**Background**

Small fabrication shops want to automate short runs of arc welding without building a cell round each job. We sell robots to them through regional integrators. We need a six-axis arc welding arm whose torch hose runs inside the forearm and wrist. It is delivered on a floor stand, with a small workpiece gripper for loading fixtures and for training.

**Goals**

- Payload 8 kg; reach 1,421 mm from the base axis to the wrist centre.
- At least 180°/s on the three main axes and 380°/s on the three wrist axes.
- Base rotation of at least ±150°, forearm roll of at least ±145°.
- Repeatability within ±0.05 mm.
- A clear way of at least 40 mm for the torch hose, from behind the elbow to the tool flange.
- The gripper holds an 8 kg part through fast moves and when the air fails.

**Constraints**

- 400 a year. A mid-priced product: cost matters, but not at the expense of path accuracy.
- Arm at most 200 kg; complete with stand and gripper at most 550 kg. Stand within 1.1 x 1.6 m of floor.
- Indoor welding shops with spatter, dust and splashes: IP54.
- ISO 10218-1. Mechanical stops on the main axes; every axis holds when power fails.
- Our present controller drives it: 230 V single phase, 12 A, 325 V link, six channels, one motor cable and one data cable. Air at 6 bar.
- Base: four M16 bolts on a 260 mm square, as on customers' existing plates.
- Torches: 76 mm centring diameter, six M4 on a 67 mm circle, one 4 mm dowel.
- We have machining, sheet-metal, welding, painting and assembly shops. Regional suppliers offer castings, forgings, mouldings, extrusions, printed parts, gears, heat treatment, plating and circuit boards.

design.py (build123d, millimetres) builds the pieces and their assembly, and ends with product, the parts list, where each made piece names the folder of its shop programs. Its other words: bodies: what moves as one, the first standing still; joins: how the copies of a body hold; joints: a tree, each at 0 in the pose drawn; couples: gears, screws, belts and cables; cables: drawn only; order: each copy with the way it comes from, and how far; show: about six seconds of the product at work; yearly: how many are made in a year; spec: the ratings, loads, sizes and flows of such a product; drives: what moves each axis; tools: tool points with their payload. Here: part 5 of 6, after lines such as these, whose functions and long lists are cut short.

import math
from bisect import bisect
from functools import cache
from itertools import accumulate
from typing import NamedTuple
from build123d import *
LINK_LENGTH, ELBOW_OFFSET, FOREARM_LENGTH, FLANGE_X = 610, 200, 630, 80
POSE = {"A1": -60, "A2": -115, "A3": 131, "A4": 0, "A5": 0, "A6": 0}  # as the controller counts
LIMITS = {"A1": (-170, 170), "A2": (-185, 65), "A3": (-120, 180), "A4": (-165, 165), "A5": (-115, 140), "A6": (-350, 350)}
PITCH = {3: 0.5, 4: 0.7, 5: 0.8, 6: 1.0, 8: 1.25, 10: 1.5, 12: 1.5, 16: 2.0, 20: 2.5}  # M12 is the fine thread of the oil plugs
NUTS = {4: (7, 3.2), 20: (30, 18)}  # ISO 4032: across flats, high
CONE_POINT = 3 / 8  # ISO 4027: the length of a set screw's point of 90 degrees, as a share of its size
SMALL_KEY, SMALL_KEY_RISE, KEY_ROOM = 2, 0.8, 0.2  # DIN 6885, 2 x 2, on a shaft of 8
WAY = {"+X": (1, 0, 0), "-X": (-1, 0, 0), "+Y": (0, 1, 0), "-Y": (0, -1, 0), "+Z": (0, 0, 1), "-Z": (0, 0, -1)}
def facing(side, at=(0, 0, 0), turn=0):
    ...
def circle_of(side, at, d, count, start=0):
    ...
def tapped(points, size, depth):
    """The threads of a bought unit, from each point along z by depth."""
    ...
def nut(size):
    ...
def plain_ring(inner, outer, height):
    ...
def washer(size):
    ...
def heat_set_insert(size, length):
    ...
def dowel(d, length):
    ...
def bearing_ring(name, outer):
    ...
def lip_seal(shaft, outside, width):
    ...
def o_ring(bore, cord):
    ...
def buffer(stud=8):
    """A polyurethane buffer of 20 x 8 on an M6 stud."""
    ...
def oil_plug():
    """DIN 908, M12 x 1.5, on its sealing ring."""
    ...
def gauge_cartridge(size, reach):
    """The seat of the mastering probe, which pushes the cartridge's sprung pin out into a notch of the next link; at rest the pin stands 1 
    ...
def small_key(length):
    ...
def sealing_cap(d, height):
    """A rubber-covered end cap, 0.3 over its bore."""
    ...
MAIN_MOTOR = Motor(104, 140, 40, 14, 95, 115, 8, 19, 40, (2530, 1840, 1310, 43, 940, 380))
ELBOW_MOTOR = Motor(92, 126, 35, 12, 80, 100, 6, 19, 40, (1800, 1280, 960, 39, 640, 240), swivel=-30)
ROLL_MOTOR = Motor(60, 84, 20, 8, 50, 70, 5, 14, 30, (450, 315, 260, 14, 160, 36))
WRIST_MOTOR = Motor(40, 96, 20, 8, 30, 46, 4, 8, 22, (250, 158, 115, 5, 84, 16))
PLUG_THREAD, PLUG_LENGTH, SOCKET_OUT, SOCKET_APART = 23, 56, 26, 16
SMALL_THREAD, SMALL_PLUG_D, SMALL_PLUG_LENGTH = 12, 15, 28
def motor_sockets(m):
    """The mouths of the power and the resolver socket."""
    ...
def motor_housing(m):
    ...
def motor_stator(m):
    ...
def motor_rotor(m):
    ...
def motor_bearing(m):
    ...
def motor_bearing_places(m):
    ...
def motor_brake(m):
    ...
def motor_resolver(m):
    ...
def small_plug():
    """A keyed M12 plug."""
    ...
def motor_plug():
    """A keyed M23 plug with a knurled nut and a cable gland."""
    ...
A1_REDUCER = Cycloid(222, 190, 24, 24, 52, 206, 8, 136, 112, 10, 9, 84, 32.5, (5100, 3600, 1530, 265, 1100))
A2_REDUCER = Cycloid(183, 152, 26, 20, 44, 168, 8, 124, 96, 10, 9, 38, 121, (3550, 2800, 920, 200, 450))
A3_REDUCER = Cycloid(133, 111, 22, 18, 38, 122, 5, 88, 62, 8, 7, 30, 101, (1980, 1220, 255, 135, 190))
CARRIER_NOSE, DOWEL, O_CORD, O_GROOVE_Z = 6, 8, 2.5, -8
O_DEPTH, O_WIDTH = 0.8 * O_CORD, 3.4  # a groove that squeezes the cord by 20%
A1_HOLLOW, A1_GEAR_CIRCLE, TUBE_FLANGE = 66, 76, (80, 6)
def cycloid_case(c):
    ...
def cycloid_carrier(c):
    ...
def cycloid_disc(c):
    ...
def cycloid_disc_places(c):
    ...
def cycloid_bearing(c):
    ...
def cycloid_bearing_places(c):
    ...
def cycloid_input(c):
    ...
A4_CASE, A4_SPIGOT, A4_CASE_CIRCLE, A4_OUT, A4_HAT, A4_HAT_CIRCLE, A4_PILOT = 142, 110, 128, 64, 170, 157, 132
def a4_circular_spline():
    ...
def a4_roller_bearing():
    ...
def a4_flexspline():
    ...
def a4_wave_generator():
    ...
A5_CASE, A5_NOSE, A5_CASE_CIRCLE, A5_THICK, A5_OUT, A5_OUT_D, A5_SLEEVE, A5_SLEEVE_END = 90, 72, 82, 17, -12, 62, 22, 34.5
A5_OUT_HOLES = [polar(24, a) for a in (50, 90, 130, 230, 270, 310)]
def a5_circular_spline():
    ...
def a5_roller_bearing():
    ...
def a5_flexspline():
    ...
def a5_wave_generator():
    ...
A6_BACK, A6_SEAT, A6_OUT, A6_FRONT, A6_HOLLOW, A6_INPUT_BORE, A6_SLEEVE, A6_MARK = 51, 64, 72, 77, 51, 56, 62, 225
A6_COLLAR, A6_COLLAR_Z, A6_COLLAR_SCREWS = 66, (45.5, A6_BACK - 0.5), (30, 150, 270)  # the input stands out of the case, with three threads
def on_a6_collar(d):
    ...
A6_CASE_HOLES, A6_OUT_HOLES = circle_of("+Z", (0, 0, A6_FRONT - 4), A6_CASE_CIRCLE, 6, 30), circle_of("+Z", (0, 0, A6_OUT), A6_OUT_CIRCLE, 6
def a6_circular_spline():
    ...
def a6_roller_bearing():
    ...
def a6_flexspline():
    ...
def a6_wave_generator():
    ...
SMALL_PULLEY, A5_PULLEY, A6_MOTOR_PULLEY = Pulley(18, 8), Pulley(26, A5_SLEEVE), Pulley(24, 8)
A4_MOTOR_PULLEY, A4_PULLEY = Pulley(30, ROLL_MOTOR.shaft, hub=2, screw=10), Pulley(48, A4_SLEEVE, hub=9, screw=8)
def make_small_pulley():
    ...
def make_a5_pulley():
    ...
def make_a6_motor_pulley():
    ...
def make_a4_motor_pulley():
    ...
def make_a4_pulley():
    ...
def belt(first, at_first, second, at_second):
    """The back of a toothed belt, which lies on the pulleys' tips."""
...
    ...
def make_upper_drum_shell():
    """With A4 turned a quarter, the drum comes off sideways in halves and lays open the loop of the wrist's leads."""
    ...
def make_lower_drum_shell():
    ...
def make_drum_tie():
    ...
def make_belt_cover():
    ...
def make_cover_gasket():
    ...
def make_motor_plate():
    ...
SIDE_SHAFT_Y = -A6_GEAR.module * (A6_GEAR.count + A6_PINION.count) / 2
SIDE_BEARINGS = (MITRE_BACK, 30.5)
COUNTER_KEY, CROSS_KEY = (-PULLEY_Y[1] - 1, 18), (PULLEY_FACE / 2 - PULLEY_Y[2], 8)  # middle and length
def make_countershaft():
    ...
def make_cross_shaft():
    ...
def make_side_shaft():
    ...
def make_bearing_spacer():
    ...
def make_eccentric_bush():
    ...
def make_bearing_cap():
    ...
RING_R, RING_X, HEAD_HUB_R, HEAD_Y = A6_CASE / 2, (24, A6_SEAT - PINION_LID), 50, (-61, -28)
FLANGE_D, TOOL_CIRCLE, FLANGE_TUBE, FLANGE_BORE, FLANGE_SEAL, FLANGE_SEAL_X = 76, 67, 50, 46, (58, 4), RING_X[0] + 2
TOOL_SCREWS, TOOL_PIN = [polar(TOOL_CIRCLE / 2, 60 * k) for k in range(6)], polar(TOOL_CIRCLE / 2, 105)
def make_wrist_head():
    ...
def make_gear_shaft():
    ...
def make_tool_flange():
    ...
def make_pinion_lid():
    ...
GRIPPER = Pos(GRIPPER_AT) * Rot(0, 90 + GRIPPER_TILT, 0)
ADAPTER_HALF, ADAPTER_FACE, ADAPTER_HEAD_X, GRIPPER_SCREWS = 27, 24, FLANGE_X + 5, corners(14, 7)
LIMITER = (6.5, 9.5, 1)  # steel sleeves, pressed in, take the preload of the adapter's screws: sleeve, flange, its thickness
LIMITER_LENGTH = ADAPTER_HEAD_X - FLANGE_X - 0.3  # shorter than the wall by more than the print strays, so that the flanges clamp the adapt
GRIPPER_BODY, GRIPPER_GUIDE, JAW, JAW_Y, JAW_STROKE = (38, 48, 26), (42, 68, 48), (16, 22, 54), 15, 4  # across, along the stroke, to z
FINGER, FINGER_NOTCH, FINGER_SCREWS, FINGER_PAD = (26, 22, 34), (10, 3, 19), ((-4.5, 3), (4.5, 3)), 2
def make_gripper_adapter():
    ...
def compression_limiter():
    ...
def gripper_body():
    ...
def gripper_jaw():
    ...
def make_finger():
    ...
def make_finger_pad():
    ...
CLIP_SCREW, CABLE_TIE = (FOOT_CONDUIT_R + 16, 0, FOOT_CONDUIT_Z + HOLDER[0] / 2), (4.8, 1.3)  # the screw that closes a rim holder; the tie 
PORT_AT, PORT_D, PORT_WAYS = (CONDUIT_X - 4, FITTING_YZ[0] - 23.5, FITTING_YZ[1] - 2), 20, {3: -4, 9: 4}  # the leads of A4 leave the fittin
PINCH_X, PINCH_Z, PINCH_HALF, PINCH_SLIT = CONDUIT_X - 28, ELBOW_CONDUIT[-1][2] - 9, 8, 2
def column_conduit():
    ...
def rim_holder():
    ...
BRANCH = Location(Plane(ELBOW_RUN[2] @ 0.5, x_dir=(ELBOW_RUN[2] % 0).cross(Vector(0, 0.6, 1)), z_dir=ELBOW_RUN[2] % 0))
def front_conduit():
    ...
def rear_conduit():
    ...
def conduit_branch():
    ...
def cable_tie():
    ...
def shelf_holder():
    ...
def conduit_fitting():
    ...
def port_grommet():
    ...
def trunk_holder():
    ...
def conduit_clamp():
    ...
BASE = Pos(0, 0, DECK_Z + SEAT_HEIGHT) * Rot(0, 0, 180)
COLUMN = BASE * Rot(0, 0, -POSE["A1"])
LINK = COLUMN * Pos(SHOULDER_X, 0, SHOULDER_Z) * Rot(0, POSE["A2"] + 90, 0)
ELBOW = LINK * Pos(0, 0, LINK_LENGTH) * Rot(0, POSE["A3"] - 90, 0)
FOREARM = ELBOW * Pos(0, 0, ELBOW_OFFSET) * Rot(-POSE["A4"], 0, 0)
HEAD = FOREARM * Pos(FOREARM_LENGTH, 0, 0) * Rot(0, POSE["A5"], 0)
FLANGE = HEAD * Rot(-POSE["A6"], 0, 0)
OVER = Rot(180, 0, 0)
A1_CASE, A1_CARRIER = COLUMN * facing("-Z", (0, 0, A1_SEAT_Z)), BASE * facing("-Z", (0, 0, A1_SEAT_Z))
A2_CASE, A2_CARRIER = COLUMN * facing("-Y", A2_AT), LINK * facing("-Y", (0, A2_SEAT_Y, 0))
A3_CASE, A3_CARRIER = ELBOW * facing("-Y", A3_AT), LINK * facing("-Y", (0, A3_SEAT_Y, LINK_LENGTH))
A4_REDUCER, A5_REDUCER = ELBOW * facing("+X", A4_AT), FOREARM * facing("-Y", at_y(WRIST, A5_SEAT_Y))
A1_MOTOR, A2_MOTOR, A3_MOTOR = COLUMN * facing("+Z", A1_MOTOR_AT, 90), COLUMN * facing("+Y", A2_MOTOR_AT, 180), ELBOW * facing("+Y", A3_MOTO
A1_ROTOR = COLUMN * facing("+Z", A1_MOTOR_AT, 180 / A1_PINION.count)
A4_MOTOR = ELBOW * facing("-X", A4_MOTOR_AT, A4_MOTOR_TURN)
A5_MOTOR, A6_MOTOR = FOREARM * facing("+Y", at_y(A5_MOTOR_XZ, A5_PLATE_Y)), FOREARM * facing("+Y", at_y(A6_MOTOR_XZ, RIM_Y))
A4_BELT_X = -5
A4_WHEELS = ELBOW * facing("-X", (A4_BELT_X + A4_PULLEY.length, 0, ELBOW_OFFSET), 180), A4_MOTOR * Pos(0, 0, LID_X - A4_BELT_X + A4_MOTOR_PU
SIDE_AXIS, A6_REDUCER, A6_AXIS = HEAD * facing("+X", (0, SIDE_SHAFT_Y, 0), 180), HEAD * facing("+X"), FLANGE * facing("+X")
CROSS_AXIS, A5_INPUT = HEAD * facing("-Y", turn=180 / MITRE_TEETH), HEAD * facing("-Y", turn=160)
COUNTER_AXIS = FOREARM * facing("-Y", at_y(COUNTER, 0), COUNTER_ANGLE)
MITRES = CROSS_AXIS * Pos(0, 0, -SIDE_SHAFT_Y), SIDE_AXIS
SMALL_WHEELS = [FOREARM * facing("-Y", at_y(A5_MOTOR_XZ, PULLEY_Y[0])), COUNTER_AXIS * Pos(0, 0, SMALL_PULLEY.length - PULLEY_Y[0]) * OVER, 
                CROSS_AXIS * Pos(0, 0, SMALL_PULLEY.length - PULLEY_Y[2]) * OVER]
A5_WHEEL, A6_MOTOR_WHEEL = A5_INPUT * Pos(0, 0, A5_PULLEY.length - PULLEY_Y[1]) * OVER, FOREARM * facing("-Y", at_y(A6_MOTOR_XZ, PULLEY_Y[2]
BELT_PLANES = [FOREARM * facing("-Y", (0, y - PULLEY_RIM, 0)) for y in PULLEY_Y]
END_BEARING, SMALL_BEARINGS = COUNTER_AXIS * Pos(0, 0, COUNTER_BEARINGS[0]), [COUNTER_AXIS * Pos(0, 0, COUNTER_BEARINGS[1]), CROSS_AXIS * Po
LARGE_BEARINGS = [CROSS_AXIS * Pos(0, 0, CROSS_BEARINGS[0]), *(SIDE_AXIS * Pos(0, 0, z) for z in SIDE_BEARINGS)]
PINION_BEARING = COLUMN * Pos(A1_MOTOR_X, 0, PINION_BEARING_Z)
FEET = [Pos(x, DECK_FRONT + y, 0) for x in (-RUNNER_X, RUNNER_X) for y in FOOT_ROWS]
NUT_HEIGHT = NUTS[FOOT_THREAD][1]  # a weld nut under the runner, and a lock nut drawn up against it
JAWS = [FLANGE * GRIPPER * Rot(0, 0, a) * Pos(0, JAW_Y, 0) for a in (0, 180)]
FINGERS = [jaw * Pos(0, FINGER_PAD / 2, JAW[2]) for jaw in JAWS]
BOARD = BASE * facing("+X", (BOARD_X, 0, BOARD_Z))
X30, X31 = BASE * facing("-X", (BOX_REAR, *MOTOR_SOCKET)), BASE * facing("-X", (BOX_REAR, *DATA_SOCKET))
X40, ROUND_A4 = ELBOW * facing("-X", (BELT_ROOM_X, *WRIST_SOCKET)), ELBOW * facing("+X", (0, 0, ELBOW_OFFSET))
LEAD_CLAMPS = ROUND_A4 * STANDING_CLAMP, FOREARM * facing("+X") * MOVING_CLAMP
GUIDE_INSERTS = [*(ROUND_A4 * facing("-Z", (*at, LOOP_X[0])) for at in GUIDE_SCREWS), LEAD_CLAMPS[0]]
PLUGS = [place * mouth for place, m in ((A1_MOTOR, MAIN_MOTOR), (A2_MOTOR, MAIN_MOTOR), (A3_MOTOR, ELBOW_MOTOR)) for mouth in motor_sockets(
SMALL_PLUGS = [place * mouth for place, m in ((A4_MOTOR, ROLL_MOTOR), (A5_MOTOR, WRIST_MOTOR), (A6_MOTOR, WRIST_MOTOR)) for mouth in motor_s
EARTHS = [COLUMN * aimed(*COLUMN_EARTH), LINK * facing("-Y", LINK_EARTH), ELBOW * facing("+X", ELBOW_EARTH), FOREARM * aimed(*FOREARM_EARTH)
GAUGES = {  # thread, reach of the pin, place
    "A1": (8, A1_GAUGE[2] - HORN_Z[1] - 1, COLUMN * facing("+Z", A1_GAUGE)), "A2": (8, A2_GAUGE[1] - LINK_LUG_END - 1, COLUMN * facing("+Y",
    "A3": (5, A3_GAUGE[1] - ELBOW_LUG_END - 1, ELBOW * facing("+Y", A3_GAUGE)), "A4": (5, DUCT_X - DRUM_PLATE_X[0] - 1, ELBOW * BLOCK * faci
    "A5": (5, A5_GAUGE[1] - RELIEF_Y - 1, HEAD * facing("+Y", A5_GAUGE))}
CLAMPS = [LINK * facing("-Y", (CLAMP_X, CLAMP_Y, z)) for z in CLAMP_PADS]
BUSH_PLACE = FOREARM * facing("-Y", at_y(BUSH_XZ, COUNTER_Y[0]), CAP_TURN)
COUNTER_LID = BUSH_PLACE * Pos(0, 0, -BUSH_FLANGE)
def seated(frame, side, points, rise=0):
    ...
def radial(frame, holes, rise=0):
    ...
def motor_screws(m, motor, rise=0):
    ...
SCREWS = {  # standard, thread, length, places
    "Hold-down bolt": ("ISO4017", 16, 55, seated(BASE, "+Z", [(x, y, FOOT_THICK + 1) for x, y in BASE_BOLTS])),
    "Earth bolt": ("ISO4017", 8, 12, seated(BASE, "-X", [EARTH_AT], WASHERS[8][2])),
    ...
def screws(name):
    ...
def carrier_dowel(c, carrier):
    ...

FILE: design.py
def gauge(axis):
    size, reach, place = GAUGES[axis]
    return place * gauge_cartridge(size, reach)


def case_ring(c):
    return o_ring(c.pilot - 2 * O_DEPTH, O_CORD)


A1_OIL, A2_OIL = seated(COLUMN, "-Y", A1_PLUGS), seated(COLUMN, "+Y", [(x, OIL_PLUG_Y, z) for x, z in OIL_PLUGS])
A3_OIL = [ELBOW * facing(side, at) for side, at in A3_PLUGS.items()]
A3_BUFFERS = radial(ELBOW, A3_BUFFER_HOLES, A3_SHIM[2])
STRIP_NUTS = radial(BASE, STRIP_HOLES, -NUTS[4][1] - 0.05)
OIL_PLACES = [*A1_OIL, *A2_OIL, *A3_OIL, BASE * facing("-Y", DRAIN_PLUG)]


if __name__ == "__main__":
    assembly = Compound(children=[
        Pos(0, DECK_FRONT + DECK_LENGTH / 2, DECK_Z - DECK_THICK) * make_deck(),  # Deck-1
        *[Pos(x, DECK_FRONT, TUBE_Z + TUBE_HEIGHT / 2) * make_runner() for x in (-RUNNER_X, 0, RUNNER_X)],  # Runner
        *[Pos(way * TUBE_WIDTH / 2, y, TUBE_Z + TUBE_HEIGHT / 2) * Rot(0, 0, -90 * way) * make_cross_member() for y in CROSS_ROWS for way in (-1, 1)],  # Cross member
        *[Rot(0, 0, a) * Pos(0, SEAT_Y, DECK_Z) * make_seat_bar() for a in (0, 180)],  # Seat bar
        *[foot * Pos(0, 0, TUBE_Z - NUT_HEIGHT) * nut(FOOT_THREAD) for foot in FEET],  # Weld nut
        *[foot * Pos(0, 0, TUBE_Z - 2 * NUT_HEIGHT) * nut(FOOT_THREAD) for foot in FEET],  # Foot lock nut
        *[foot * levelling_foot() for foot in FEET],  # Foot pad
        *[foot * foot_stud() for foot in FEET],  # Foot stud
        *[BASE * Pos(x, y, -12) * dowel(DOWEL, 24) for x, y in BASE_PINS],  # Locating pin
        *[BASE * Pos(x, y, FOOT_THICK - 2) * washer(16) for x, y in BASE_BOLTS],  # Hold-down washer
        *screws("Hold-down bolt"),  # Hold-down bolt
        BASE * make_base_frame(),  # Base frame-1
        BASE * facing("-X", EARTH_AT) * washer(8),  # Earth washer-1
        *screws("Earth bolt"),  # Earth bolt
        *[place * washer(5) for place in EARTHS],  # Bonding washer
        *screws("Earth screw"),  # Earth screw
        BASE * Pos(0, 0, TRAY_Z - TRAY_THICK) * make_cable_tray(),  # Cable tray-1
        *screws("Tray screw"),  # Tray screw
        BASE * make_cable_cover(),  # Cable cover-1
        BASE * brush_strip(),  # Brush strip-1
        *screws("Strip screw"),  # Strip screw
        *[place * nut(4) for place in STRIP_NUTS],  # Strip nut
        *screws("Cable cover screw"),  # Cable cover screw
        BASE * cable_entry(),  # Cable entry-1
        *screws("Entry screw"),  # Entry screw

        BASE * facing("+X", (PAD_X - BOX_PLATE, 0, 0)) * make_box_plate(),  # Box plate-1
        *screws("Box plate screw"),  # Box plate screw
        BASE * facing("+X", (PAD_X - BOX_PLATE - BOX_GASKET, 0, 0)) * make_box_gasket(),  # Box gasket-1
        BASE * make_connector_box(),  # Connector box-1
        *screws("Box screw"),  # Box screw
        BOARD * make_resolver_board(),  # Resolver board-1
        *screws("Board screw"),  # Board screw
        X30 * motor_socket(),  # Motor socket-1
        X30 * motor_hood(),  # Motor hood-1
        *screws("Socket screw"),  # Socket screw
        X31 * data_socket(),  # Data socket-1
        X31 * Pos(0, 0, -DATA_WALL - 4) * data_socket_nut(),  # Data socket nut-1
        X31 * Pos(0, 0, 12) * motor_plug(),  # Data plug-1
        BASE * Pos(0, 0, BASE_TOP) * make_cable_tube(),  # Cable tube-1
        BASE * Pos(0, 0, BASE_TOP) * make_tube_liner(),  # Tube liner-1
        BASE * Pos(DRAIN_AT) * Pos(0, 0, -0.4 * DRAIN_RING[1]) * o_ring(*DRAIN_RING),  # Drain ring-1
        BASE * Pos(0, 0, BASE_TOP + TUBE_STEP + O_DEPTH / 2) * o_ring(TUBE_RING, O_CORD),  # Tube ring-1
        A1_CASE * cycloid_case(A1_REDUCER),  # A1 reducer case-1
        *[A1_CASE * place * cycloid_bearing(A1_REDUCER) for place in cycloid_bearing_places(A1_REDUCER)],  # A1 main bearing
        A1_CARRIER * cycloid_carrier(A1_REDUCER),  # A1 reducer carrier-1
        *[A1_CARRIER * place * cycloid_disc(A1_REDUCER) for place in cycloid_disc_places(A1_REDUCER)],  # A1 cycloid disc
        A1_CASE * cycloid_input(A1_REDUCER),  # A1 eccentric shaft-1
        A1_CASE * Pos(0, 0, O_GROOVE_Z) * case_ring(A1_REDUCER),  # A1 case ring-1
        carrier_dowel(A1_REDUCER, A1_CARRIER) * dowel(DOWEL, 24),  # A1 dowel-1
        *screws("A1 case screw"),  # A1 case screw
        *screws("A1 carrier screw"),  # A1 carrier screw
        COLUMN * Pos(0, 0, A1_GEAR_Z) * make_centre_gear(),  # Centre gear-1
        *screws("Centre gear screw"),  # Centre gear screw
        COLUMN * make_column(),  # Column-1
        COLUMN * Pos(0, 0, CEILING_Z + SEAL_WIDTH) * OVER * lip_seal(A1_TUBE[1], A1_TUBE_SEAL, SEAL_WIDTH),  # Tube seal-1
        PINION_BEARING * bearing_ring("6807", True),  # Pinion bearing outer-1
        PINION_BEARING * bearing_ring("6807", False),  # Pinion bearing inner-1
        PINION_BEARING * Pos(0, 0, 2 * SEAL_WIDTH) * OVER * lip_seal(35, PINION_SEAL, SEAL_WIDTH),  # Pinion seal-1
        *[place * washer("wide") for place in seated(COLUMN, "-Z", PINION_KEEPERS)],  # Keeper washer
        *screws("Keeper screw"),  # Keeper screw
        A1_ROTOR * OVER * make_a1_pinion(),  # A1 pinion-1
        A1_MOTOR * motor_housing(MAIN_MOTOR),  # A1 motor housing-1
        A1_MOTOR * motor_stator(MAIN_MOTOR),  # A1 motor stator-1
        A1_ROTOR * motor_rotor(MAIN_MOTOR),  # A1 motor rotor-1
        *[A1_MOTOR * place * motor_bearing(MAIN_MOTOR) for place in motor_bearing_places(MAIN_MOTOR)],  # A1 motor bearing
        A1_MOTOR * motor_brake(MAIN_MOTOR),  # A1 brake-1
        A1_MOTOR * motor_resolver(MAIN_MOTOR),  # A1 resolver-1
        *screws("A1 motor screw"),  # A1 motor screw
        *[place * buffer() for way, side in ((1, "+Y"), (-1, "-Y")) for place in seated(COLUMN, side, [(LUG_BUFFER[0], way * LUG_HALF, LUG_BUFFER[1])])],  # A1 buffer
        *[place * oil_plug() for place in OIL_PLACES],  # Oil plug
        gauge("A1"),  # A1 gauge cartridge-1
        gauge("A2"),  # A2 gauge cartridge-1
        gauge("A3"),  # A3 gauge cartridge-1
        gauge("A4"),  # A4 gauge cartridge-1
        gauge("A5"),  # A5 gauge cartridge-1
        ELBOW * BLOCK * make_gauge_block(),  # Gauge block-1
        *screws("Block screw"),  # Block screw
        *screws("Access screw"),  # Access screw
        COLUMN * harness_clamp(),  # Harness clamp-1
        COLUMN * harness_grommet(),  # Harness grommet-1
        *screws("Harness screw"),  # Harness screw
        COLUMN * window_grommet(rear_window),  # Rear grommet-1
        COLUMN * window_grommet(side_window),  # Side grommet-1
        COLUMN * column_conduit(),  # Column conduit-1
        *[COLUMN * Rot(0, 0, angle) * rim_holder() for angle in HOLDER_ANGLES],  # Rim holder
        *screws("Holder screw"),  # Holder screw
        *screws("Clip screw"),  # Clip screw
        COLUMN * facing("+Z", TRUNK_HOLDER, TRUNK_TURN) * trunk_holder(),  # Trunk holder-1
        A2_CASE * cycloid_case(A2_REDUCER),  # A2 reducer case-1
        *[A2_CASE * place * cycloid_bearing(A2_REDUCER) for place in cycloid_bearing_places(A2_REDUCER)],  # A2 main bearing
        A2_CARRIER * cycloid_carrier(A2_REDUCER),  # A2 reducer carrier-1
        *[A2_CARRIER * place * cycloid_disc(A2_REDUCER) for place in cycloid_disc_places(A2_REDUCER)],  # A2 cycloid disc
        A2_CASE * cycloid_input(A2_REDUCER),  # A2 eccentric shaft-1
        A2_CASE * Pos(0, 0, O_GROOVE_Z) * case_ring(A2_REDUCER),  # A2 case ring-1
        carrier_dowel(A2_REDUCER, A2_CARRIER) * dowel(DOWEL, 24),  # A2 dowel-1
        *screws("A2 case screw"),  # A2 case screw
        *screws("A2 carrier screw"),  # A2 carrier screw
        *[motor * Pos(0, 0, SEAL_WIDTH - SEAL_DEPTH) * OVER * lip_seal(INPUT_HUB, INPUT_SEAL, SEAL_WIDTH) for motor in (A2_MOTOR, A3_MOTOR)],  # Input seal
        A2_MOTOR * OVER * make_a2_input_shaft(),  # A2 input shaft-1
        A2_MOTOR * motor_housing(MAIN_MOTOR),  # A2 motor housing-1
        A2_MOTOR * motor_stator(MAIN_MOTOR),  # A2 motor stator-1
        A2_MOTOR * motor_rotor(MAIN_MOTOR),  # A2 motor rotor-1
        *[A2_MOTOR * place * motor_bearing(MAIN_MOTOR) for place in motor_bearing_places(MAIN_MOTOR)],  # A2 motor bearing
        A2_MOTOR * motor_brake(MAIN_MOTOR),  # A2 brake-1
        A2_MOTOR * motor_resolver(MAIN_MOTOR),  # A2 resolver-1
        *screws("A2 motor screw"),  # A2 motor screw
        LINK * make_link_arm(),  # Link arm-1
        *[LINK * facing("+Y", (0, LINK_CAP_Y, z)) * sealing_cap(LINK_HOLE_D, 6) for z in LINK_HOLES],  # Link cap
        *[LINK * LINK_LUG * facing(side, (way * LINK_LUG_HALF, 0, 0)) * buffer() for way, side in ((1, "+X"), (-1, "-X"))],  # A2 buffer
        *[clamp * conduit_clamp() for clamp in CLAMPS],  # Conduit clamp
        *screws("Clamp screw"),  # Clamp screw
        A3_CASE * cycloid_case(A3_REDUCER),  # A3 reducer case-1
        *[A3_CASE * place * cycloid_bearing(A3_REDUCER) for place in cycloid_bearing_places(A3_REDUCER)],  # A3 main bearing
        A3_CARRIER * cycloid_carrier(A3_REDUCER),  # A3 reducer carrier-1
        *[A3_CARRIER * place * cycloid_disc(A3_REDUCER) for place in cycloid_disc_places(A3_REDUCER)],  # A3 cycloid disc
        A3_CASE * cycloid_input(A3_REDUCER),  # A3 eccentric shaft-1
        A3_CASE * Pos(0, 0, O_GROOVE_Z) * case_ring(A3_REDUCER),  # A3 case ring-1
        carrier_dowel(A3_REDUCER, A3_CARRIER) * dowel(DOWEL, 24),  # A3 dowel-1
        *screws("A3 case screw"),  # A3 case screw
        *screws("A3 carrier screw"),  # A3 carrier screw
        ELBOW * make_elbow_housing(),  # Elbow housing-1
        *[place * plain_ring(*A3_SHIM) for place in radial(ELBOW, A3_BUFFER_HOLES)],  # Buffer shim
        *[place * buffer(A3_BUFFER_STUD) for place in A3_BUFFERS],  # A3 buffer
        A3_MOTOR * OVER * make_a3_input_shaft(),  # A3 input shaft-1
        *screws("Shaft set screw"),  # Shaft set screw
        A3_MOTOR * motor_housing(ELBOW_MOTOR),  # A3 motor housing-1
        A3_MOTOR * motor_stator(ELBOW_MOTOR),  # A3 motor stator-1
        A3_MOTOR * motor_rotor(ELBOW_MOTOR),  # A3 motor rotor-1
        *[A3_MOTOR * place * motor_bearing(ELBOW_MOTOR) for place in motor_bearing_places(ELBOW_MOTOR)],  # A3 motor bearing
        A3_MOTOR * motor_brake(ELBOW_MOTOR),  # A3 brake-1
        A3_MOTOR * motor_resolver(ELBOW_MOTOR),  # A3 resolver-1
        *screws("A3 motor screw"),  # A3 motor screw
        *[plug * motor_plug() for plug in PLUGS],  # Motor plug
        *[plug * small_plug() for plug in SMALL_PLUGS],  # Small plug
        ELBOW * make_conduit_bracket(),  # Conduit bracket-1
        *screws("Bracket screw"),  # Bracket screw
        ELBOW * front_conduit(),  # Front conduit-1
        ELBOW * rear_conduit(),  # Rear conduit-1
        ELBOW * BRANCH * conduit_branch(),  # Conduit branch-1
        ELBOW * BRANCH * cable_tie(),  # Cable tie-1
        ELBOW * shelf_holder(),  # Shelf holder-1
        ELBOW * conduit_fitting(),  # Conduit fitting-1
        *screws("Shelf screw"),  # Shelf screw
        *screws("Fitting screw"),  # Fitting screw
        *screws("Pinch screw"),  # Pinch screw
        ELBOW * make_belt_room_lid(),  # Belt room lid-1
        *screws("Lid screw"),  # Lid screw
        ELBOW * make_a4_motor_mount(),  # A4 motor mount-1
        *screws("Mount screw"),  # Mount screw
        ELBOW * facing("+X", (LID_X - BARB_LENGTH, 0, ELBOW_OFFSET)) * make_guide_tube(),  # Guide tube-1
        X40 * wrist_socket(),  # Wrist socket-1
        X40 * Pos(0, 0, -0.4 * SOCKET_RING[1]) * o_ring(*SOCKET_RING),  # Socket ring-1
        X40 * wrist_plug(),  # Wrist plug-1
        ELBOW * port_grommet(),  # Port grommet-1
        ELBOW * wrist_grommet(),  # Wrist grommet-1
        ROUND_A4 * make_loop_guide(),  # Loop guide-1
        *[place * heat_set_insert(4, 6) for place in GUIDE_INSERTS],  # Guide insert
        *screws("Guide screw"),  # Guide screw
        *[place * make_lead_clamp() for place in LEAD_CLAMPS],  # Lead clamp
        *screws("Lead clamp screw"),  # Lead clamp screw
        *[place * washer(4) for place in motor_screws(ROLL_MOTOR, A4_MOTOR)],  # A4 motor washer
        A4_MOTOR * motor_housing(ROLL_MOTOR),  # A4 motor housing-1
        A4_MOTOR * motor_stator(ROLL_MOTOR),  # A4 motor stator-1
        A4_MOTOR * motor_rotor(ROLL_MOTOR),  # A4 motor rotor-1
        *[A4_MOTOR * place * motor_bearing(ROLL_MOTOR) for place in motor_bearing_places(ROLL_MOTOR)],  # A4 motor bearing
        A4_MOTOR * motor_brake(ROLL_MOTOR),  # A4 brake-1
        A4_MOTOR * motor_resolver(ROLL_MOTOR),  # A4 resolver-1
        *screws("A4 motor screw"),  # A4 motor screw
        A4_WHEELS[1] * make_a4_motor_pulley(),  # A4 motor pulley-1
        *screws("A4 motor pulley screw"),  # A4 motor pulley screw
        A4_WHEELS[0] * make_a4_pulley(),  # A4 pulley-1
        *screws("A4 pulley screw"),  # A4 pulley screw
        ELBOW * facing("+X", (A4_BELT_X + 0.7, 0, 0)) * belt(A4_PULLEY, (0, ELBOW_OFFSET), A4_MOTOR_PULLEY, A4_MOTOR_YZ),  # A4 belt-1
        A4_REDUCER * a4_circular_spline(),  # A4 circular spline-1
        A4_REDUCER * a4_roller_bearing(),  # A4 roller bearing-1
        A4_REDUCER * a4_flexspline(),  # A4 flexspline-1
        A4_REDUCER * a4_wave_generator(),  # A4 wave generator-1
        *screws("A4 case screw"),  # A4 case screw
        *screws("A4 output screw"),  # A4 output screw
        FOREARM * make_forearm(),  # Forearm-1
        *screws("Blanking screw"),  # Blanking screw
        FOREARM * Pos(0, 0, DUCT_ROOM[1][1]) * make_duct_seal(),  # Duct seal-1
        FOREARM * facing("+X", (PASSAGE_SEAL_X, 0, 0)) * plain_ring(*PASSAGE_SEAL),  # Passage seal-1
        FOREARM * make_upper_drum_shell(),  # Upper drum shell-1
        FOREARM * make_lower_drum_shell(),  # Lower drum shell-1
        *[FOREARM * facing("+X", (TIE_X - TIE_THICK / 2, 0, 0), turn) * make_drum_tie() for turn in (0, 180)],  # Drum tie
        *screws("Tie screw"),  # Tie screw
        *screws("Drum screw"),  # Drum screw
        A5_MOTOR * motor_housing(WRIST_MOTOR),  # A5 motor housing-1
        A5_MOTOR * motor_stator(WRIST_MOTOR),  # A5 motor stator-1
        A5_MOTOR * motor_rotor(WRIST_MOTOR),  # A5 motor rotor-1
        *[A5_MOTOR * place * motor_bearing(WRIST_MOTOR) for place in motor_bearing_places(WRIST_MOTOR)],  # A5 motor bearing
        A5_MOTOR * motor_brake(WRIST_MOTOR),  # A5 brake-1
        A5_MOTOR * motor_resolver(WRIST_MOTOR),  # A5 resolver-1
        *screws("A5 motor screw"),  # A5 motor screw
        A6_MOTOR * motor_housing(WRIST_MOTOR),  # A6 motor housing-1
        A6_MOTOR * motor_stator(WRIST_MOTOR),  # A6 motor stator-1
        A6_MOTOR * motor_rotor(WRIST_MOTOR),  # A6 motor rotor-1
        *[A6_MOTOR * place * motor_bearing(WRIST_MOTOR) for place in motor_bearing_places(WRIST_MOTOR)],  # A6 motor bearing
        A6_MOTOR * motor_brake(WRIST_MOTOR),  # A6 brake-1
        A6_MOTOR * motor_resolver(WRIST_MOTOR),  # A6 resolver-1
        *screws("A6 motor screw"),  # A6 motor screw
        *[FOREARM * facing("-Y", at) * make_motor_plate() for at in (at_y(A5_MOTOR_XZ, A5_PLATE_Y), at_y(A6_MOTOR_XZ, RIM_Y))],  # Motor plate
        *screws("Plate screw"),  # Plate screw
        *[wheel * piece for piece in [make_small_pulley()] for wheel in SMALL_WHEELS],  # Small pulley
        A5_WHEEL * make_a5_pulley(),  # A5 pulley-1
        A6_MOTOR_WHEEL * make_a6_motor_pulley(),  # A6 motor pulley-1
        COUNTER_AXIS * Pos(0, 0, COUNTER_KEY[0]) * small_key(COUNTER_KEY[1]),  # Countershaft key-1
        CROSS_AXIS * Pos(0, 0, CROSS_KEY[0]) * small_key(CROSS_KEY[1]),  # Cross shaft key-1
        *screws("Pulley screw"),  # Pulley screw
        BELT_PLANES[0] * belt(SMALL_PULLEY, COUNTER, SMALL_PULLEY, A5_MOTOR_XZ),  # A5 motor belt-1
        BELT_PLANES[1] * belt(A5_PULLEY, WRIST, SMALL_PULLEY, COUNTER),  # A5 belt-1
        BELT_PLANES[2] * belt(SMALL_PULLEY, WRIST, A6_MOTOR_PULLEY, A6_MOTOR_XZ),  # A6 belt-1
        COUNTER_AXIS * make_countershaft(),  # Countershaft-1
        END_BEARING * bearing_ring("687", True),  # End bearing outer-1
        END_BEARING * bearing_ring("687", False),  # End bearing inner-1
        *[place * bearing_ring("688", True) for place in SMALL_BEARINGS],  # Small bearing outer
        *[place * bearing_ring("688", False) for place in SMALL_BEARINGS],  # Small bearing inner
        BUSH_PLACE * make_eccentric_bush(),  # Eccentric bush-1
        COUNTER_LID * make_bearing_cap(),  # Bearing cap-1
        *screws("Cap screw"),  # Cap screw
        A5_REDUCER * a5_circular_spline(),  # A5 circular spline-1
        A5_REDUCER * a5_roller_bearing(),  # A5 roller bearing-1
        HEAD * facing("-Y", (0, A5_SEAT_Y, 0)) * a5_flexspline(),  # A5 flexspline-1
        A5_INPUT * Pos(0, 0, -A5_SEAT_Y) * a5_wave_generator(),  # A5 wave generator-1
        *screws("A5 case screw"),  # A5 case screw
        FOREARM * facing("-Y", (0, RIM_Y, 0)) * make_cover_gasket(),  # Cover gasket-1
        FOREARM * make_belt_cover(),  # Belt cover-1
        *screws("Belt cover screw"),  # Belt cover screw
        CROSS_AXIS * make_cross_shaft(),  # Cross shaft-1
        SIDE_AXIS * make_side_shaft(),  # Side shaft-1
        SIDE_AXIS * Pos(0, 0, SIDE_BEARINGS[0] + 5) * make_bearing_spacer(),  # Bearing spacer-1
        *[place * bearing_ring("6801", True) for place in LARGE_BEARINGS],  # Gear bearing outer
        *[place * bearing_ring("6801", False) for place in LARGE_BEARINGS],  # Gear bearing inner
        *[mitre * mitre_gear() for mitre in MITRES],  # Mitre gear
        *[mitre * Pos(0, 0, MITRE_HUB_Z) * small_key(MITRE_KEY) for mitre in MITRES],  # Mitre key
        *screws("End screw"),  # End screw
        *screws("Mitre screw"),  # Mitre screw
        HEAD * make_wrist_head(),  # Wrist head-1
        *screws("Head screw"),  # Head screw
        HEAD * facing("-X", (3 - HEAD_HUB_R, SIDE_SHAFT_Y, 0)) * sealing_cap(23, 6),  # Head cap-1
        A6_REDUCER * Pos(0, 0, FLANGE_SEAL_X) * lip_seal(FLANGE_TUBE, *FLANGE_SEAL),  # Flange seal-1
        A6_REDUCER * Pos(0, 0, RING_X[1]) * make_pinion_lid(),  # Pinion lid-1
        A6_REDUCER * make_gear_shaft(),  # Gear shaft-1
        *screws("Collar screw"),  # Collar screw
        A6_REDUCER * a6_circular_spline(),  # A6 circular spline-1
        A6_REDUCER * a6_roller_bearing(),  # A6 roller bearing-1
        A6_AXIS * a6_flexspline(),  # A6 flexspline-1
        A6_REDUCER * a6_wave_generator(),  # A6 wave generator-1
        *screws("A6 case screw"),  # A6 case screw
        A6_AXIS * make_tool_flange(),  # Tool flange-1
        *screws("Flange screw"),  # Flange screw
        A6_AXIS * Pos(*TOOL_PIN, A6_OUT) * dowel(4, 12),  # Tool dowel-1
        FLANGE * make_gripper_adapter(),  # Gripper adapter-1
        *[A6_AXIS * Pos(u, v, ADAPTER_HEAD_X) * compression_limiter() for u, v in TOOL_SCREWS],  # Compression limiter
        *screws("Adapter screw"),  # Adapter screw
        *[FLANGE * GRIPPER * Pos(u, v, 0) * heat_set_insert(4, 8) for u, v in GRIPPER_SCREWS],  # Insert
        FLANGE * GRIPPER * gripper_body(),  # Gripper body-1
        *screws("Gripper screw"),  # Gripper screw
        *[jaw * gripper_jaw() for jaw in JAWS],  # Gripper jaw
        *[finger * make_finger() for finger in FINGERS],  # Finger
        *[finger * facing("-Y", (0, -FINGER[1] / 2, 0)) * make_finger_pad() for finger in FINGERS],  # Finger pad
        *screws("Finger screw"),  # Finger screw
    ])


# ---------------------------------------------------------------- the product
ORANGE, BLACK, STAND_GREY = "#e2651c paint", "#17191c paint", "#3f4950 paint"
IRON, CAST_ALUMINIUM, ALUMINIUM, STEEL, ALLOY_STEEL = "ductile iron", "aluminium A356", "aluminium 6061-T6", "mild steel S235", "alloy steel 42CrMo4"


def made(material, finish, *names, **more):
    return {name: {"folder": name.lower().replace(" ", "_"), "material": material, "finish": finish, **more} for name in names}


def bought(what, finish="steel", material="steel", **more):
    return {"bought": what, "finish": finish, "material": material, **more}


def motor_pieces(axis, m, what):
    housing, stator, rotor, bearing, brake, resolver = m.grams
    thread, length = (PLUG_THREAD, 8) if m.side > 80 else (SMALL_THREAD, 6)
    threads = [{"male": True, "d": thread, "pitch": 1, "from": list(mouth.position), "to": list((mouth * Pos(0, 0, length)).position)} for mouth in motor_sockets(m)]
    threads += tapped(m.screws("+Z", (0, 0, 0)), m.screw, m.flange) if m.side < 50 else []
    return {f"{axis} motor housing": bought(what, "#202328 paint", "aluminium", grams=housing, threads=threads), f"{axis} motor stator": bought(what, "copper", grams=stator),
            f"{axis} motor rotor": bought(what, grams=rotor), f"{axis} motor bearing": bought(what, grams=bearing),
            f"{axis} brake": bought(what, "blackened steel", grams=brake), f"{axis} resolver": bought(what, "brass", grams=resolver)}


def cycloid_pieces(axis, c, what):
    case, carrier, disc, bearing, shaft = c.grams
    gear = tapped(circle_of("+Z", (0, 0, -c.back - 2), A1_GEAR_CIRCLE, 6), 4, 10) if c is A1_REDUCER else []
    return {f"{axis} reducer case": bought(what, "blackened steel", grams=case),
            f"{axis} reducer carrier": bought(what, grams=carrier, threads=tapped(c.out_holes("+Z", (0, 0, c.out)), c.out_screw, -20)),
            f"{axis} cycloid disc": bought(what, grams=disc), f"{axis} main bearing": bought(what, grams=bearing), f"{axis} eccentric shaft": bought(what, grams=shaft, threads=gear),
            f"{axis} case ring": bought(f"O-ring {c.pilot - 4}x{O_CORD} FKM", "black rubber", "rubber FKM"), f"{axis} dowel": {"bought": f"ISO2338 {DOWEL}x24"}}


def stud(size, length):
    return [{"male": True, "d": size, "pitch": PITCH[size], "from": [0, 0, 0], "to": [0, 0, -length]}]


def coupling_nut(size, length):
    return [{"male": False, "d": size, "pitch": 1, "from": [0, 0, 0], "to": [0, 0, length]}]


def rubber(what):
    return bought(what, "black rubber", "rubber NBR")


A4_UNIT, A5_UNIT = "hollow strain wave reducer 50:1 with crossed roller bearing, size 32, bore 55", "hollow strain wave reducer 50:1 with crossed roller bearing, size 20"
A6_UNIT = "thin-ring hollow strain wave reducer 30:1, 12 Nm, with sealed crossed roller bearing and set-screw input hub, bore 51"
# An oval piston of 21 x 43, which lies between the screws, gives 485 N at 6 bar. It travels 14 for a jaw's 7, and the wedge passes 75%: 360 N a jaw.
GRIP = 360
GRIPPER_UNIT = f"parallel gripper with pneumatic cylinder, oval piston 21x43 and wedge hook, 7 mm a jaw, {GRIP} N a jaw at 6 bar, with closing spring and pilot check valves"
HARNESS_UNIT = "hinged strain relief clamp with latch, two M6 nuts and a slit rubber insert for 13 leads"
FITTING_UNIT = "angled plug housing with a slit collar and M4 nut for corrugated hose 40, and a potted, keyed plug insert, 28 poles and earth, 400 V 5 A"
FOOT_UNIT = "levelling foot 128 M20 with non-slip sole"
PIECES = {
    **made(STEEL, STAND_GREY, "Deck", "Runner", "Cross member", "Seat bar"),
    **made(IRON, BLACK, "Base frame"),
    **made(IRON, ORANGE, "Column", "Link arm"),
    **made(CAST_ALUMINIUM, ORANGE, "Elbow housing", "Forearm", "Belt cover", "Wrist head"),
    **made(CAST_ALUMINIUM, BLACK, "Connector box"),
    **made("structural steel S355", BLACK, "Cable cover"),
    **made("aluminium 5052-H32", "#2b3038 paint", "Upper drum shell", "Lower drum shell"),
    **made(STEEL, "zinc steel", "Conduit bracket", "Motor plate"),
    **made("steel C45", "blackened steel", "Cable tube", "Bearing spacer", "Eccentric bush"),

    **made(ALLOY_STEEL, "steel", "Centre gear", "A1 pinion", "A2 input shaft", "A3 input shaft", "Countershaft", "Cross shaft", "Side shaft", "Gear shaft"),
    **made(ALLOY_STEEL, "blackened steel", "Tool flange"),
    **made(ALUMINIUM, ORANGE, "Belt room lid", "A4 motor mount", "Bearing cap"),
    **made(STEEL, "blackened steel", "Pinion lid"),
    **made(ALUMINIUM, "aluminium", "Small pulley", "A5 pulley", "A4 pulley", "A4 motor pulley", "A6 motor pulley", "Gauge block", "Drum tie", "Finger"),
    **made("acetal (POM)", "black plastic", "Guide tube", "Tube liner"),
    **made("rubber NBR", "black rubber", "Cover gasket", "Box gasket", "Finger pad", "Duct seal"),
    **made("PA12", "#23262b plastic", "Gripper adapter"),
    **made("FR4", "green plastic", "Resolver board"),
    **made(STEEL, BLACK, "Box plate"),
    **made(STEEL, "zinc steel", "Cable tray"),
    **made("PA12", "#d9d6cc plastic", "Loop guide", "Lead clamp"),
    **{name: {"bought": f"{kind} M{size}x{length}"} for name, (kind, size, length, _) in SCREWS.items()},
    **motor_pieces("A1", MAIN_MOTOR, "A1 AC servomotor 2 kW 6.4 Nm 4500 rpm with resolver, winding thermistor and 24 V brake 12 Nm"),
    **motor_pieces("A2", MAIN_MOTOR, "A2 AC servomotor 2 kW 6.4 Nm 4500 rpm with resolver, winding thermistor and 24 V brake 12 Nm"),
    **motor_pieces("A3", ELBOW_MOTOR, "A3 AC servomotor 1 kW 3.2 Nm 5000 rpm with resolver, winding thermistor and 24 V brake 4.5 Nm"),
    **motor_pieces("A4", ROLL_MOTOR, "A4 AC servomotor 400 W 1.27 Nm 6000 rpm with resolver, winding thermistor and 24 V brake 1.3 Nm"),
    **motor_pieces("A5", WRIST_MOTOR, "A5 AC servomotor 150 W 0.48 Nm 6000 rpm with resolver, winding thermistor and 24 V brake 0.6 Nm"),
    **motor_pieces("A6", WRIST_MOTOR, "A6 AC servomotor 150 W 0.48 Nm 6000 rpm with resolver, winding thermistor and 24 V brake 0.6 Nm"),
    **cycloid_pieces("A1", A1_REDUCER, "hollow cycloidal reducer 32.5:1, 490 Nm, with main bearings and seals"),
    **cycloid_pieces("A2", A2_REDUCER, "cycloidal reducer 121:1, 600 Nm, with main bearings and seals"),
    **cycloid_pieces("A3", A3_REDUCER, "cycloidal reducer 101:1, 245 Nm, with main bearings and seals"),
    "A4 circular spline": bought(A4_UNIT, "blackened steel", grams=1300, threads=tapped(circle_of("+Z", (0, 0, 0), A4_CASE_CIRCLE, 8, 22.5), 5, 14)),
    "A4 roller bearing": bought(A4_UNIT, grams=800), "A4 flexspline": bought(A4_UNIT, grams=1400), "A4 wave generator": bought(A4_UNIT, grams=900),
    "A5 circular spline": bought(A5_UNIT, "blackened steel", grams=330), "A5 roller bearing": bought(A5_UNIT, grams=160),
    "A5 flexspline": bought(A5_UNIT, grams=260, threads=tapped([(u, v, A5_OUT) for u, v in A5_OUT_HOLES], 4, 11)), "A5 wave generator": bought(A5_UNIT, grams=150),
    "A6 circular spline": bought(A6_UNIT, "blackened steel", grams=170), "A6 roller bearing": bought(A6_UNIT, "blackened steel", grams=310),
    "A6 flexspline": bought(A6_UNIT, grams=220, threads=tapped(A6_OUT_HOLES, 3, -8)),
    "A6 wave generator": bought(A6_UNIT, grams=150, threads=[{"male": False, "d": 3, "pitch": PITCH[3], "from": list(outer), "to": list(inner)}
                                                             for (outer, _), (inner, _) in zip(on_a6_collar(A6_COLLAR), on_a6_collar(A6_INPUT_BORE))]),
    **{f"{name} key": bought(f"parallel key DIN 6885 A {SMALL_KEY}x{SMALL_KEY}x{length}") for name, length in (("Countershaft", COUNTER_KEY[1]), ("Cross shaft", CROSS_KEY[1]), ("Mitre", MITRE_KEY))},
    "End screw": bought("flanged button head screw ISO 7380-2, M4x6", "blackened steel", threads=stud(4, 6)),
    "Collar screw": bought("cone-point set screw ISO 4027, M3x6", "blackened steel", threads=stud(3, 6 - 3 * CONE_POINT)),
    "A4 belt": rubber(f"toothed belt HTD {A4_BELT}-5M-9"), "A5 motor belt": rubber(f"toothed belt HTD {A5_BELTS[0]}-5M-9"),
    "A5 belt": rubber(f"toothed belt HTD {A5_BELTS[1]}-5M-9"), "A6 belt": rubber(f"toothed belt HTD {A6_BELT}-5M-9"),
    "Mitre gear": bought("mitre gear module 1, 20 teeth, case-hardened, with keyway", threads=[{"male": False, "d": 4, "pitch": 0.7, "from": [MITRE_KEYWAY, 0, MITRE_HUB_Z], "to": [8, 0, MITRE_HUB_Z]}]),
    **{f"{name} bearing {ring}": {"bought": what} for ring in ("outer", "inner") for name, what in (("End", "BEARING 687"), ("Small", "BEARING 688"), ("Gear", "BEARING 6801"))},
    **{f"Pinion bearing {ring}": bought("ball bearing 6807, 35x47x7") for ring in ("outer", "inner")},
    "Tube seal": rubber("shaft seal 62x75x7"), "Pinion seal": rubber("shaft seal 35x45x7"), "Input seal": rubber("shaft seal 32x47x7"), "Flange seal": rubber("shaft seal 50x58x4"),
    "Tube ring": bought(f"O-ring {TUBE_RING}x{O_CORD} FKM", "black rubber", "rubber FKM"),
    "Wrist grommet": rubber(f"split multi-hole grommet {WRIST_WAY_D} for five leads, IP54"), "Port grommet": rubber(f"split multi-hole grommet {PORT_D} for two leads, IP54"),
    "Wrist socket": bought("keyed round socket, potted, IP67, 28 poles and earth, 400 V 5 A", "nickel", "aluminium", grams=15), "Wrist plug": bought(FITTING_UNIT, "nickel", "aluminium", grams=15),
    "Socket ring": rubber("O-ring {}x{} NBR".format(*SOCKET_RING)), "Guide insert": {"bought": "INSERT M4x6"},
    "Link cap": rubber("end cover 42, rubber-covered"), "Head cap": rubber("end cover 23, rubber-covered"),
    "Drain ring": bought(f"O-ring {DRAIN_RING[0]}x{DRAIN_RING[1]} FKM", "black rubber", "rubber FKM"), "Passage seal": bought("felt ring {}x{}x{}".format(*PASSAGE_SEAL), "grey felt", "felt"),
    "Cable entry": bought("split cable entry frame with strain relief for 13 leads, IP54", "black plastic", "PA6", grams=70),
    **{name: bought("stop buffer 20x8 M6", "white plastic", "TPU", threads=stud(6, 8)) for name in ("A1 buffer", "A2 buffer")},
    "A3 buffer": bought(f"stop bolt M6x{A3_BUFFER_STUD} with acetal pad 20x8", "white plastic", "acetal (POM)", threads=stud(6, A3_BUFFER_STUD)),  # hard, since the belt cover has under 1 degree to spare
    "Buffer shim": bought("laminated shim ring {}x{}, peeled to {}".format(*A3_SHIM)),
    "Oil plug": bought("screw plug DIN 908 M12x1.5 with sealing ring", ORANGE, threads=stud(12, 10.5)),
    **{f"{axis} gauge cartridge": bought(f"mastering gauge cartridge M{size}, pin {reach}", "stainless steel", threads=stud(size, size)) for axis, (size, reach, _) in GAUGES.items()},
    "Motor plug": bought("keyed plug M23, 630 V 20 A", "nickel", "zinc", grams=110, threads=coupling_nut(PLUG_THREAD, 8)),
    "Data plug": bought("keyed plug M23, 12 poles", "nickel", "zinc", grams=110, threads=coupling_nut(PLUG_THREAD, 8)),
    "Small plug": bought("keyed screened plug M12, 630 V 12 A for power or 8 poles for signals", "nickel", "zinc", grams=20, threads=coupling_nut(SMALL_THREAD, 6)),
    "Motor socket": bought("modular heavy-duty socket size 10 with locking clip, 30 poles and earth, 500 V 20 A", "#8b9096 paint", "aluminium", grams=150), "Motor hood": bought("heavy-duty hood size 10, side entry", "#8b9096 paint", "aluminium", grams=260),
    "Data socket": bought("panel socket M23, 12 poles", "nickel", "zinc", grams=60, threads=[{"male": True, "d": DATA_THREAD, "pitch": 1.5, "from": [0, 0, -2], "to": [0, 0, -16]},
                                                                                           {"male": True, "d": PLUG_THREAD, "pitch": 1, "from": [0, 0, 12], "to": [0, 0, 20]}]),
    "Data socket nut": bought("lock nut M20x1.5", "nickel", "brass", threads=[{"male": False, "d": DATA_THREAD, "pitch": 1.5, "from": [0, 0, 0], "to": [0, 0, 4]}]),
    **{f"{name} conduit": bought(f"corrugated hose 40, {length} long", "black plastic", "PA6", flexible=True) for name, length in (("Column", 390), ("Front", 120), ("Rear", 190))},
    "Conduit branch": bought("clip-on branch for corrugated hose 40, two clips", "black plastic", "PA6"),
    "Harness clamp": bought(HARNESS_UNIT, "black plastic", "PA6",
                            threads=[{"male": False, "d": 6, "pitch": PITCH[6], "from": [x, HARNESS_FOOT_Y, z], "to": [x, HARNESS_FOOT_Y + 14, z]} for x, _, z in HARNESS_SCREWS]),
    "Harness grommet": rubber(HARNESS_UNIT), **{f"{name} grommet": rubber(f"edge guard channel, {length} long") for name, length in (("Rear", 230), ("Side", 175))},
    "Rim holder": bought("conduit clip 40 with foot and M4 nut", "black plastic", "PA6",
                         threads=[{"male": False, "d": 4, "pitch": PITCH[4], "from": list(CLIP_SCREW), "to": [CLIP_SCREW[0] - 13, *CLIP_SCREW[1:]]}]),
    "Cable tie": bought(f"cable tie {CABLE_TIE[0]} x 200", "grey plastic", "PA6"),
    "Conduit fitting": bought(FITTING_UNIT, "black plastic", "PA6",
                              threads=[{"male": False, "d": 4, "pitch": 0.7, "from": [PINCH_X, FITTING_YZ[0] - PINCH_SLIT / 2, PINCH_Z], "to": [PINCH_X, FITTING_YZ[0] - PINCH_HALF, PINCH_Z]}]),
    "Shelf holder": bought("conduit clip 40 with two M6 nuts", "black plastic", "PA6", threads=tapped([(x, y, SHELF_Z) for x, y in ELBOW_CLAMP_SCREWS], 6, 8.5)),
    "Conduit clamp": bought("conduit holder 36", "black plastic", "PA6"), "Brush strip": bought("strip brush with edge clip", "black plastic", "PA6"),
    "Trunk holder": bought("hinged conduit holder 36 with stud M8", "black plastic", "PA6", threads=stud(8, 10)),
    "Compression limiter": bought(f"knurled, flanged compression limiter for M4, {LIMITER[0]}x{LIMITER_LENGTH:g}", "zinc steel"), "Bonding washer": {"bought": "ISO7089 M5"},
    "Earth washer": {"bought": "ISO7089 M8"}, "A4 motor washer": {"bought": "ISO7089 M4"}, "Keeper washer": bought("wide washer ISO 7093, 4.3x12x1"),
    "Weld nut": {"bought": f"ISO4032 M{FOOT_THREAD}", "finish": "steel"}, "Foot lock nut": {"bought": f"ISO4032 M{FOOT_THREAD}"}, "Strip nut": {"bought": "ISO4032 M4"},
    "Hold-down washer": {"bought": "ISO7089 M16"}, "Locating pin": {"bought": f"ISO2338 {DOWEL}x24"},
    "Foot pad": bought(FOOT_UNIT, "#22252a plastic", "PA6", grams=420),
    "Foot stud": bought(FOOT_UNIT, "zinc steel", threads=[{"male": True, "d": FOOT_THREAD, "pitch": 2.5, "from": [0, 0, 68], "to": [0, 0, FOOT_HEIGHT]}]),
    "Tool dowel": {"bought": "ISO2338 4x12"}, "Insert": {"bought": "INSERT M4x8"},
    "Gripper body": bought(GRIPPER_UNIT, "#6f7378 paint", "aluminium", grams=270),
    "Gripper jaw": bought(GRIPPER_UNIT, grams=45, threads=tapped([(u, v, JAW[2]) for u, v in FINGER_SCREWS], 3, -9)),
}


def copies(*names):
    """Full names: a screw's name stands for all its copies, a name without a number for its first."""
    counts = {name: len(entry[3]) for name, entry in SCREWS.items()}
    return [full for name in names for full in ([name] if name[-1].isdigit() and "-" in name else numbered(name, counts.get(name, 1)))]


def numbered(name, count, first=1):
    return [f"{name}-{k}" for k in range(first, first + count)]


def motor_case(axis):
    return copies(f"{axis} motor housing", f"{axis} motor stator", f"{axis} brake", f"{axis} resolver") + numbered(f"{axis} motor bearing", 2)


def motor_unit(axis):
    return motor_case(axis) + copies(f"{axis} motor rotor")


def reducer_case(axis):
    return copies(f"{axis} reducer case") + numbered(f"{axis} main bearing", 2)


def reducer_carrier(axis):
    return copies(f"{axis} reducer carrier") + numbered(f"{axis} cycloid disc", 3)


def reducer_unit(axis):
    return reducer_case(axis) + reducer_carrier(axis) + copies(f"{axis} eccentric shaft")


def wave_unit(axis):
    return copies(f"{axis} circular spline", f"{axis} roller bearing", f"{axis} flexspline", f"{axis} wave generator")


def both_rings(name, number=1):
    return [f"{name} bearing outer-{number}", f"{name} bearing inner-{number}"]


BODIES = {
    "base": copies("Deck", "Base frame"),
    "column": [*copies("Column", "A1 case screw", "A1 case ring", "Tube seal", "Pinion bearing outer", "Pinion seal", "Keeper screw", "A1 motor screw", "Column conduit", "Holder screw", "Clip screw", "A2 case screw", "A2 case ring",
                       "Input seal-1", "A2 motor screw", "A1 gauge cartridge", "A2 gauge cartridge", "Trunk holder", "Bonding washer-1", "Earth screw-1",
                       "Harness clamp", "Harness grommet", "Harness screw", "Rear grommet", "Side grommet"),
               *reducer_case("A1"), *reducer_case("A2"), *motor_case("A1"), *motor_case("A2"),
               *numbered("A1 buffer", 2), *numbered("Rim holder", 2), *numbered("Keeper washer", 2), *numbered("Oil plug", 4), *numbered("Motor plug", 4)],
    "link arm": [*copies("Link arm", "A2 carrier screw", "A3 carrier screw", "A2 dowel", "A3 dowel", "Clamp screw", "Bonding washer-2", "Earth screw-2"), *reducer_carrier("A2"), *reducer_carrier("A3"),
                 *numbered("Link cap", 2), *numbered("A2 buffer", 2), *numbered("Conduit clamp", 2)],
    "elbow": [*copies("Elbow housing", "A3 case screw", "A3 case ring", "Input seal-2", "A3 motor screw", "Conduit bracket", "Bracket screw",
                      "Front conduit", "Rear conduit", "Conduit branch", "Cable tie", "Shelf holder", "Conduit fitting", "Shelf screw", "Fitting screw", "Pinch screw",
                      "A3 gauge cartridge", "A4 gauge cartridge", "Gauge block", "Block screw", "Access screw", "Bonding washer-3", "Earth screw-3", "A4 motor mount", "Mount screw",
                      "Belt room lid", "Lid screw", "Guide tube", "A4 motor screw", "A4 belt", "A4 circular spline", "A4 roller bearing", "A4 case screw",
                      "Wrist socket", "Socket ring", "Wrist plug", "Port grommet", "Wrist grommet", "Loop guide", "Guide screw", "Lead clamp-1", "Lead clamp screw-1"),
              *reducer_case("A3"), *motor_case("A3"), *motor_case("A4"), *numbered("Motor plug", 2, 5), *numbered("Oil plug", 2, 5), *numbered("A4 motor washer", 4),
              *numbered("Guide insert", len(GUIDE_INSERTS)), *numbered("Small plug", 2), *numbered("A3 buffer", 2), *numbered("Buffer shim", 2)],
    "forearm": [*copies("Forearm", "Blanking screw", "A4 flexspline", "A4 output screw", "Upper drum shell", "Lower drum shell", "Drum screw", "Tie screw", "A5 motor screw", "A6 motor screw", "Plate screw",
                        "A5 motor belt", "A5 belt", "A6 belt", "Eccentric bush", "Bearing cap", "Cap screw", "A5 circular spline", "A5 roller bearing", "A5 case screw", "Cover gasket", "Belt cover", "Belt cover screw",
                        "End bearing outer", "Small bearing outer-1", "Duct seal", "Passage seal", "Bonding washer-4", "Earth screw-4", "Lead clamp-2", "Lead clamp screw-2"),
                *motor_case("A5"), *motor_case("A6"), *numbered("Motor plate", 2), *numbered("Drum tie", 2), *numbered("Small plug", 4, 3)],
    "head": [*copies("Wrist head", "A5 flexspline", "Head screw", "Head cap", "A5 gauge cartridge", "Bearing spacer", "Flange seal", "Pinion lid", "A6 circular spline", "A6 roller bearing", "A6 case screw"),
             *numbered("Gear bearing outer", 3)],
    "flange": [*copies("A6 flexspline", "Tool flange", "Flange screw", "Tool dowel", "Gripper adapter", "Adapter screw", "Gripper body", "Gripper screw"),
               *numbered("Insert", len(GRIPPER_SCREWS)), *numbered("Compression limiter", len(TOOL_SCREWS))],
    "left jaw": ["Gripper jaw-1", "Finger-1", "Finger pad-1", *numbered("Finger screw", 2)],
    "right jaw": ["Gripper jaw-2", "Finger-2", "Finger pad-2", *numbered("Finger screw", 2, 3)],
    "A1 input": copies("A1 eccentric shaft", "Centre gear", "Centre gear screw"),
    "A1 rotor": copies("A1 motor rotor", "A1 pinion", "Shaft set screw-1", "Pinion bearing inner"),
    "A2 rotor": copies("A2 motor rotor", "A2 input shaft", "Shaft set screw-2", "A2 eccentric shaft"),
    "A3 rotor": copies("A3 motor rotor", "A3 input shaft", "Shaft set screw-3", "A3 eccentric shaft"),
    "A4 input": copies("A4 wave generator", "A4 pulley", "A4 pulley screw"),
    "A4 rotor": copies("A4 motor rotor", "A4 motor pulley", "A4 motor pulley screw"),
    "A5 input": copies("A5 wave generator", "A5 pulley", "Pulley screw-6", "Small bearing outer-2"),
    "A5 countershaft": [*copies("Countershaft", "Countershaft key", "End bearing inner", "Small bearing inner-1"), *numbered("Small pulley", 2, 2), *numbered("Pulley screw", 2, 2)],
    "A5 rotor": copies("A5 motor rotor", "Small pulley-1", "Pulley screw-1"),
    "A6 input": copies("A6 wave generator", "Gear shaft", "Collar screw"),
    "A6 side shaft": [*copies("Side shaft", "Mitre gear-2", "Mitre key-2", "Mitre screw"), *numbered("Gear bearing inner", 2, 2)],
    "A6 cross shaft": copies("Cross shaft", "Cross shaft key", "Mitre gear-1", "Mitre key-1", "End screw", "Gear bearing inner-1", "Small bearing inner-2", "Small pulley-4", "Pulley screw-4"),
    "A6 rotor": copies("A6 motor rotor", "A6 motor pulley", "Pulley screw-5"),
}


def point(frame, *at):
    return [round(v, 3) for v in (frame * Pos(*at)).position]


def way(frame, along):
    return [round(v, 6) for v in (frame * Pos(*WAY.get(along, along))).position - frame.position]


def hinge(name, on, moves, frame, side="+Z"):
    limits = {"range": [end - POSE[name] for end in LIMITS[name]]} if name in LIMITS else {}
    return {"name": name, "type": "hinge", "on": on, "moves": moves, "at": point(frame, 0, 0, 0), "axis": way(frame, side), **limits}


# The ranges are the bare robot's. On this stand the controller's work envelope keeps the arm off the deck and the tool off the base, and a fence keeps hands away.
# The envelope also keeps the forearm off the link arm, which it meets near both ends of A3's range if A4 is turned. The buffers of A1 to A3 meet their stops just beyond the ranges.
# Loose on its feet, the stand bears 2.0 kN m, and full peaks need 2.8.
# So it is anchored to the floor before it first runs, through the three holes of the middle runner; the anchors come as a kit.
JOINTS = [
    hinge("A1", "base", "column", A1_CARRIER), hinge("A2", "column", "link arm", A2_CASE, "-Z"), hinge("A3", "link arm", "elbow", A3_CASE, "-Z"),
    hinge("A4", "elbow", "forearm", A4_REDUCER * Pos(0, 0, 41), "-Z"), hinge("A5", "forearm", "head", A5_REDUCER, "-Z"), hinge("A6", "head", "flange", A6_AXIS * Pos(0, 0, A6_OUT - 4), "-Z"),
    *({"name": name, "type": "slide", "on": "flange", "moves": name, "at": point(jaw, 0, 0, 40), "axis": way(jaw, "+Y"), "range": [-2.9, JAW_STROKE]} for name, jaw in zip(("left jaw", "right jaw"), JAWS)),
    *(hinge(name, on, name, frame, side) for name, on, frame, side in (
        ("A1 input", "column", A1_CASE, "+Z"), ("A1 rotor", "column", A1_MOTOR, "-Z"), ("A2 rotor", "column", A2_MOTOR, "+Z"), ("A3 rotor", "elbow", A3_MOTOR, "+Z"),
        ("A4 input", "elbow", A4_REDUCER, "-Z"), ("A4 rotor", "elbow", A4_MOTOR, "+Z"),
        ("A5 input", "forearm", A5_REDUCER * Pos(0, 0, 19), "-Z"), ("A5 countershaft", "forearm", SMALL_BEARINGS[0], "-Z"), ("A5 rotor", "forearm", A5_MOTOR, "+Z"),
        ("A6 input", "head", A6_REDUCER * Pos(0, 0, A6_BACK + 1.2), "-Z"), ("A6 side shaft", "head", LARGE_BEARINGS[1], "-Z"), ("A6 cross shaft", "head", LARGE_BEARINGS[0], "-Z"),
        ("A6 rotor", "forearm", A6_MOTOR, "+Z")))]


def geared(follows, drive, ratio, follower, driver, **more):
    return {"follows": follows, "drive": drive, "ratio": ratio, "between": copies(follower, driver), **more}


def belted(follows, drive, follower, driver, by):
    return {"follows": follows, "drive": drive, "between": copies(follower, driver), "belt": by + "-1"}
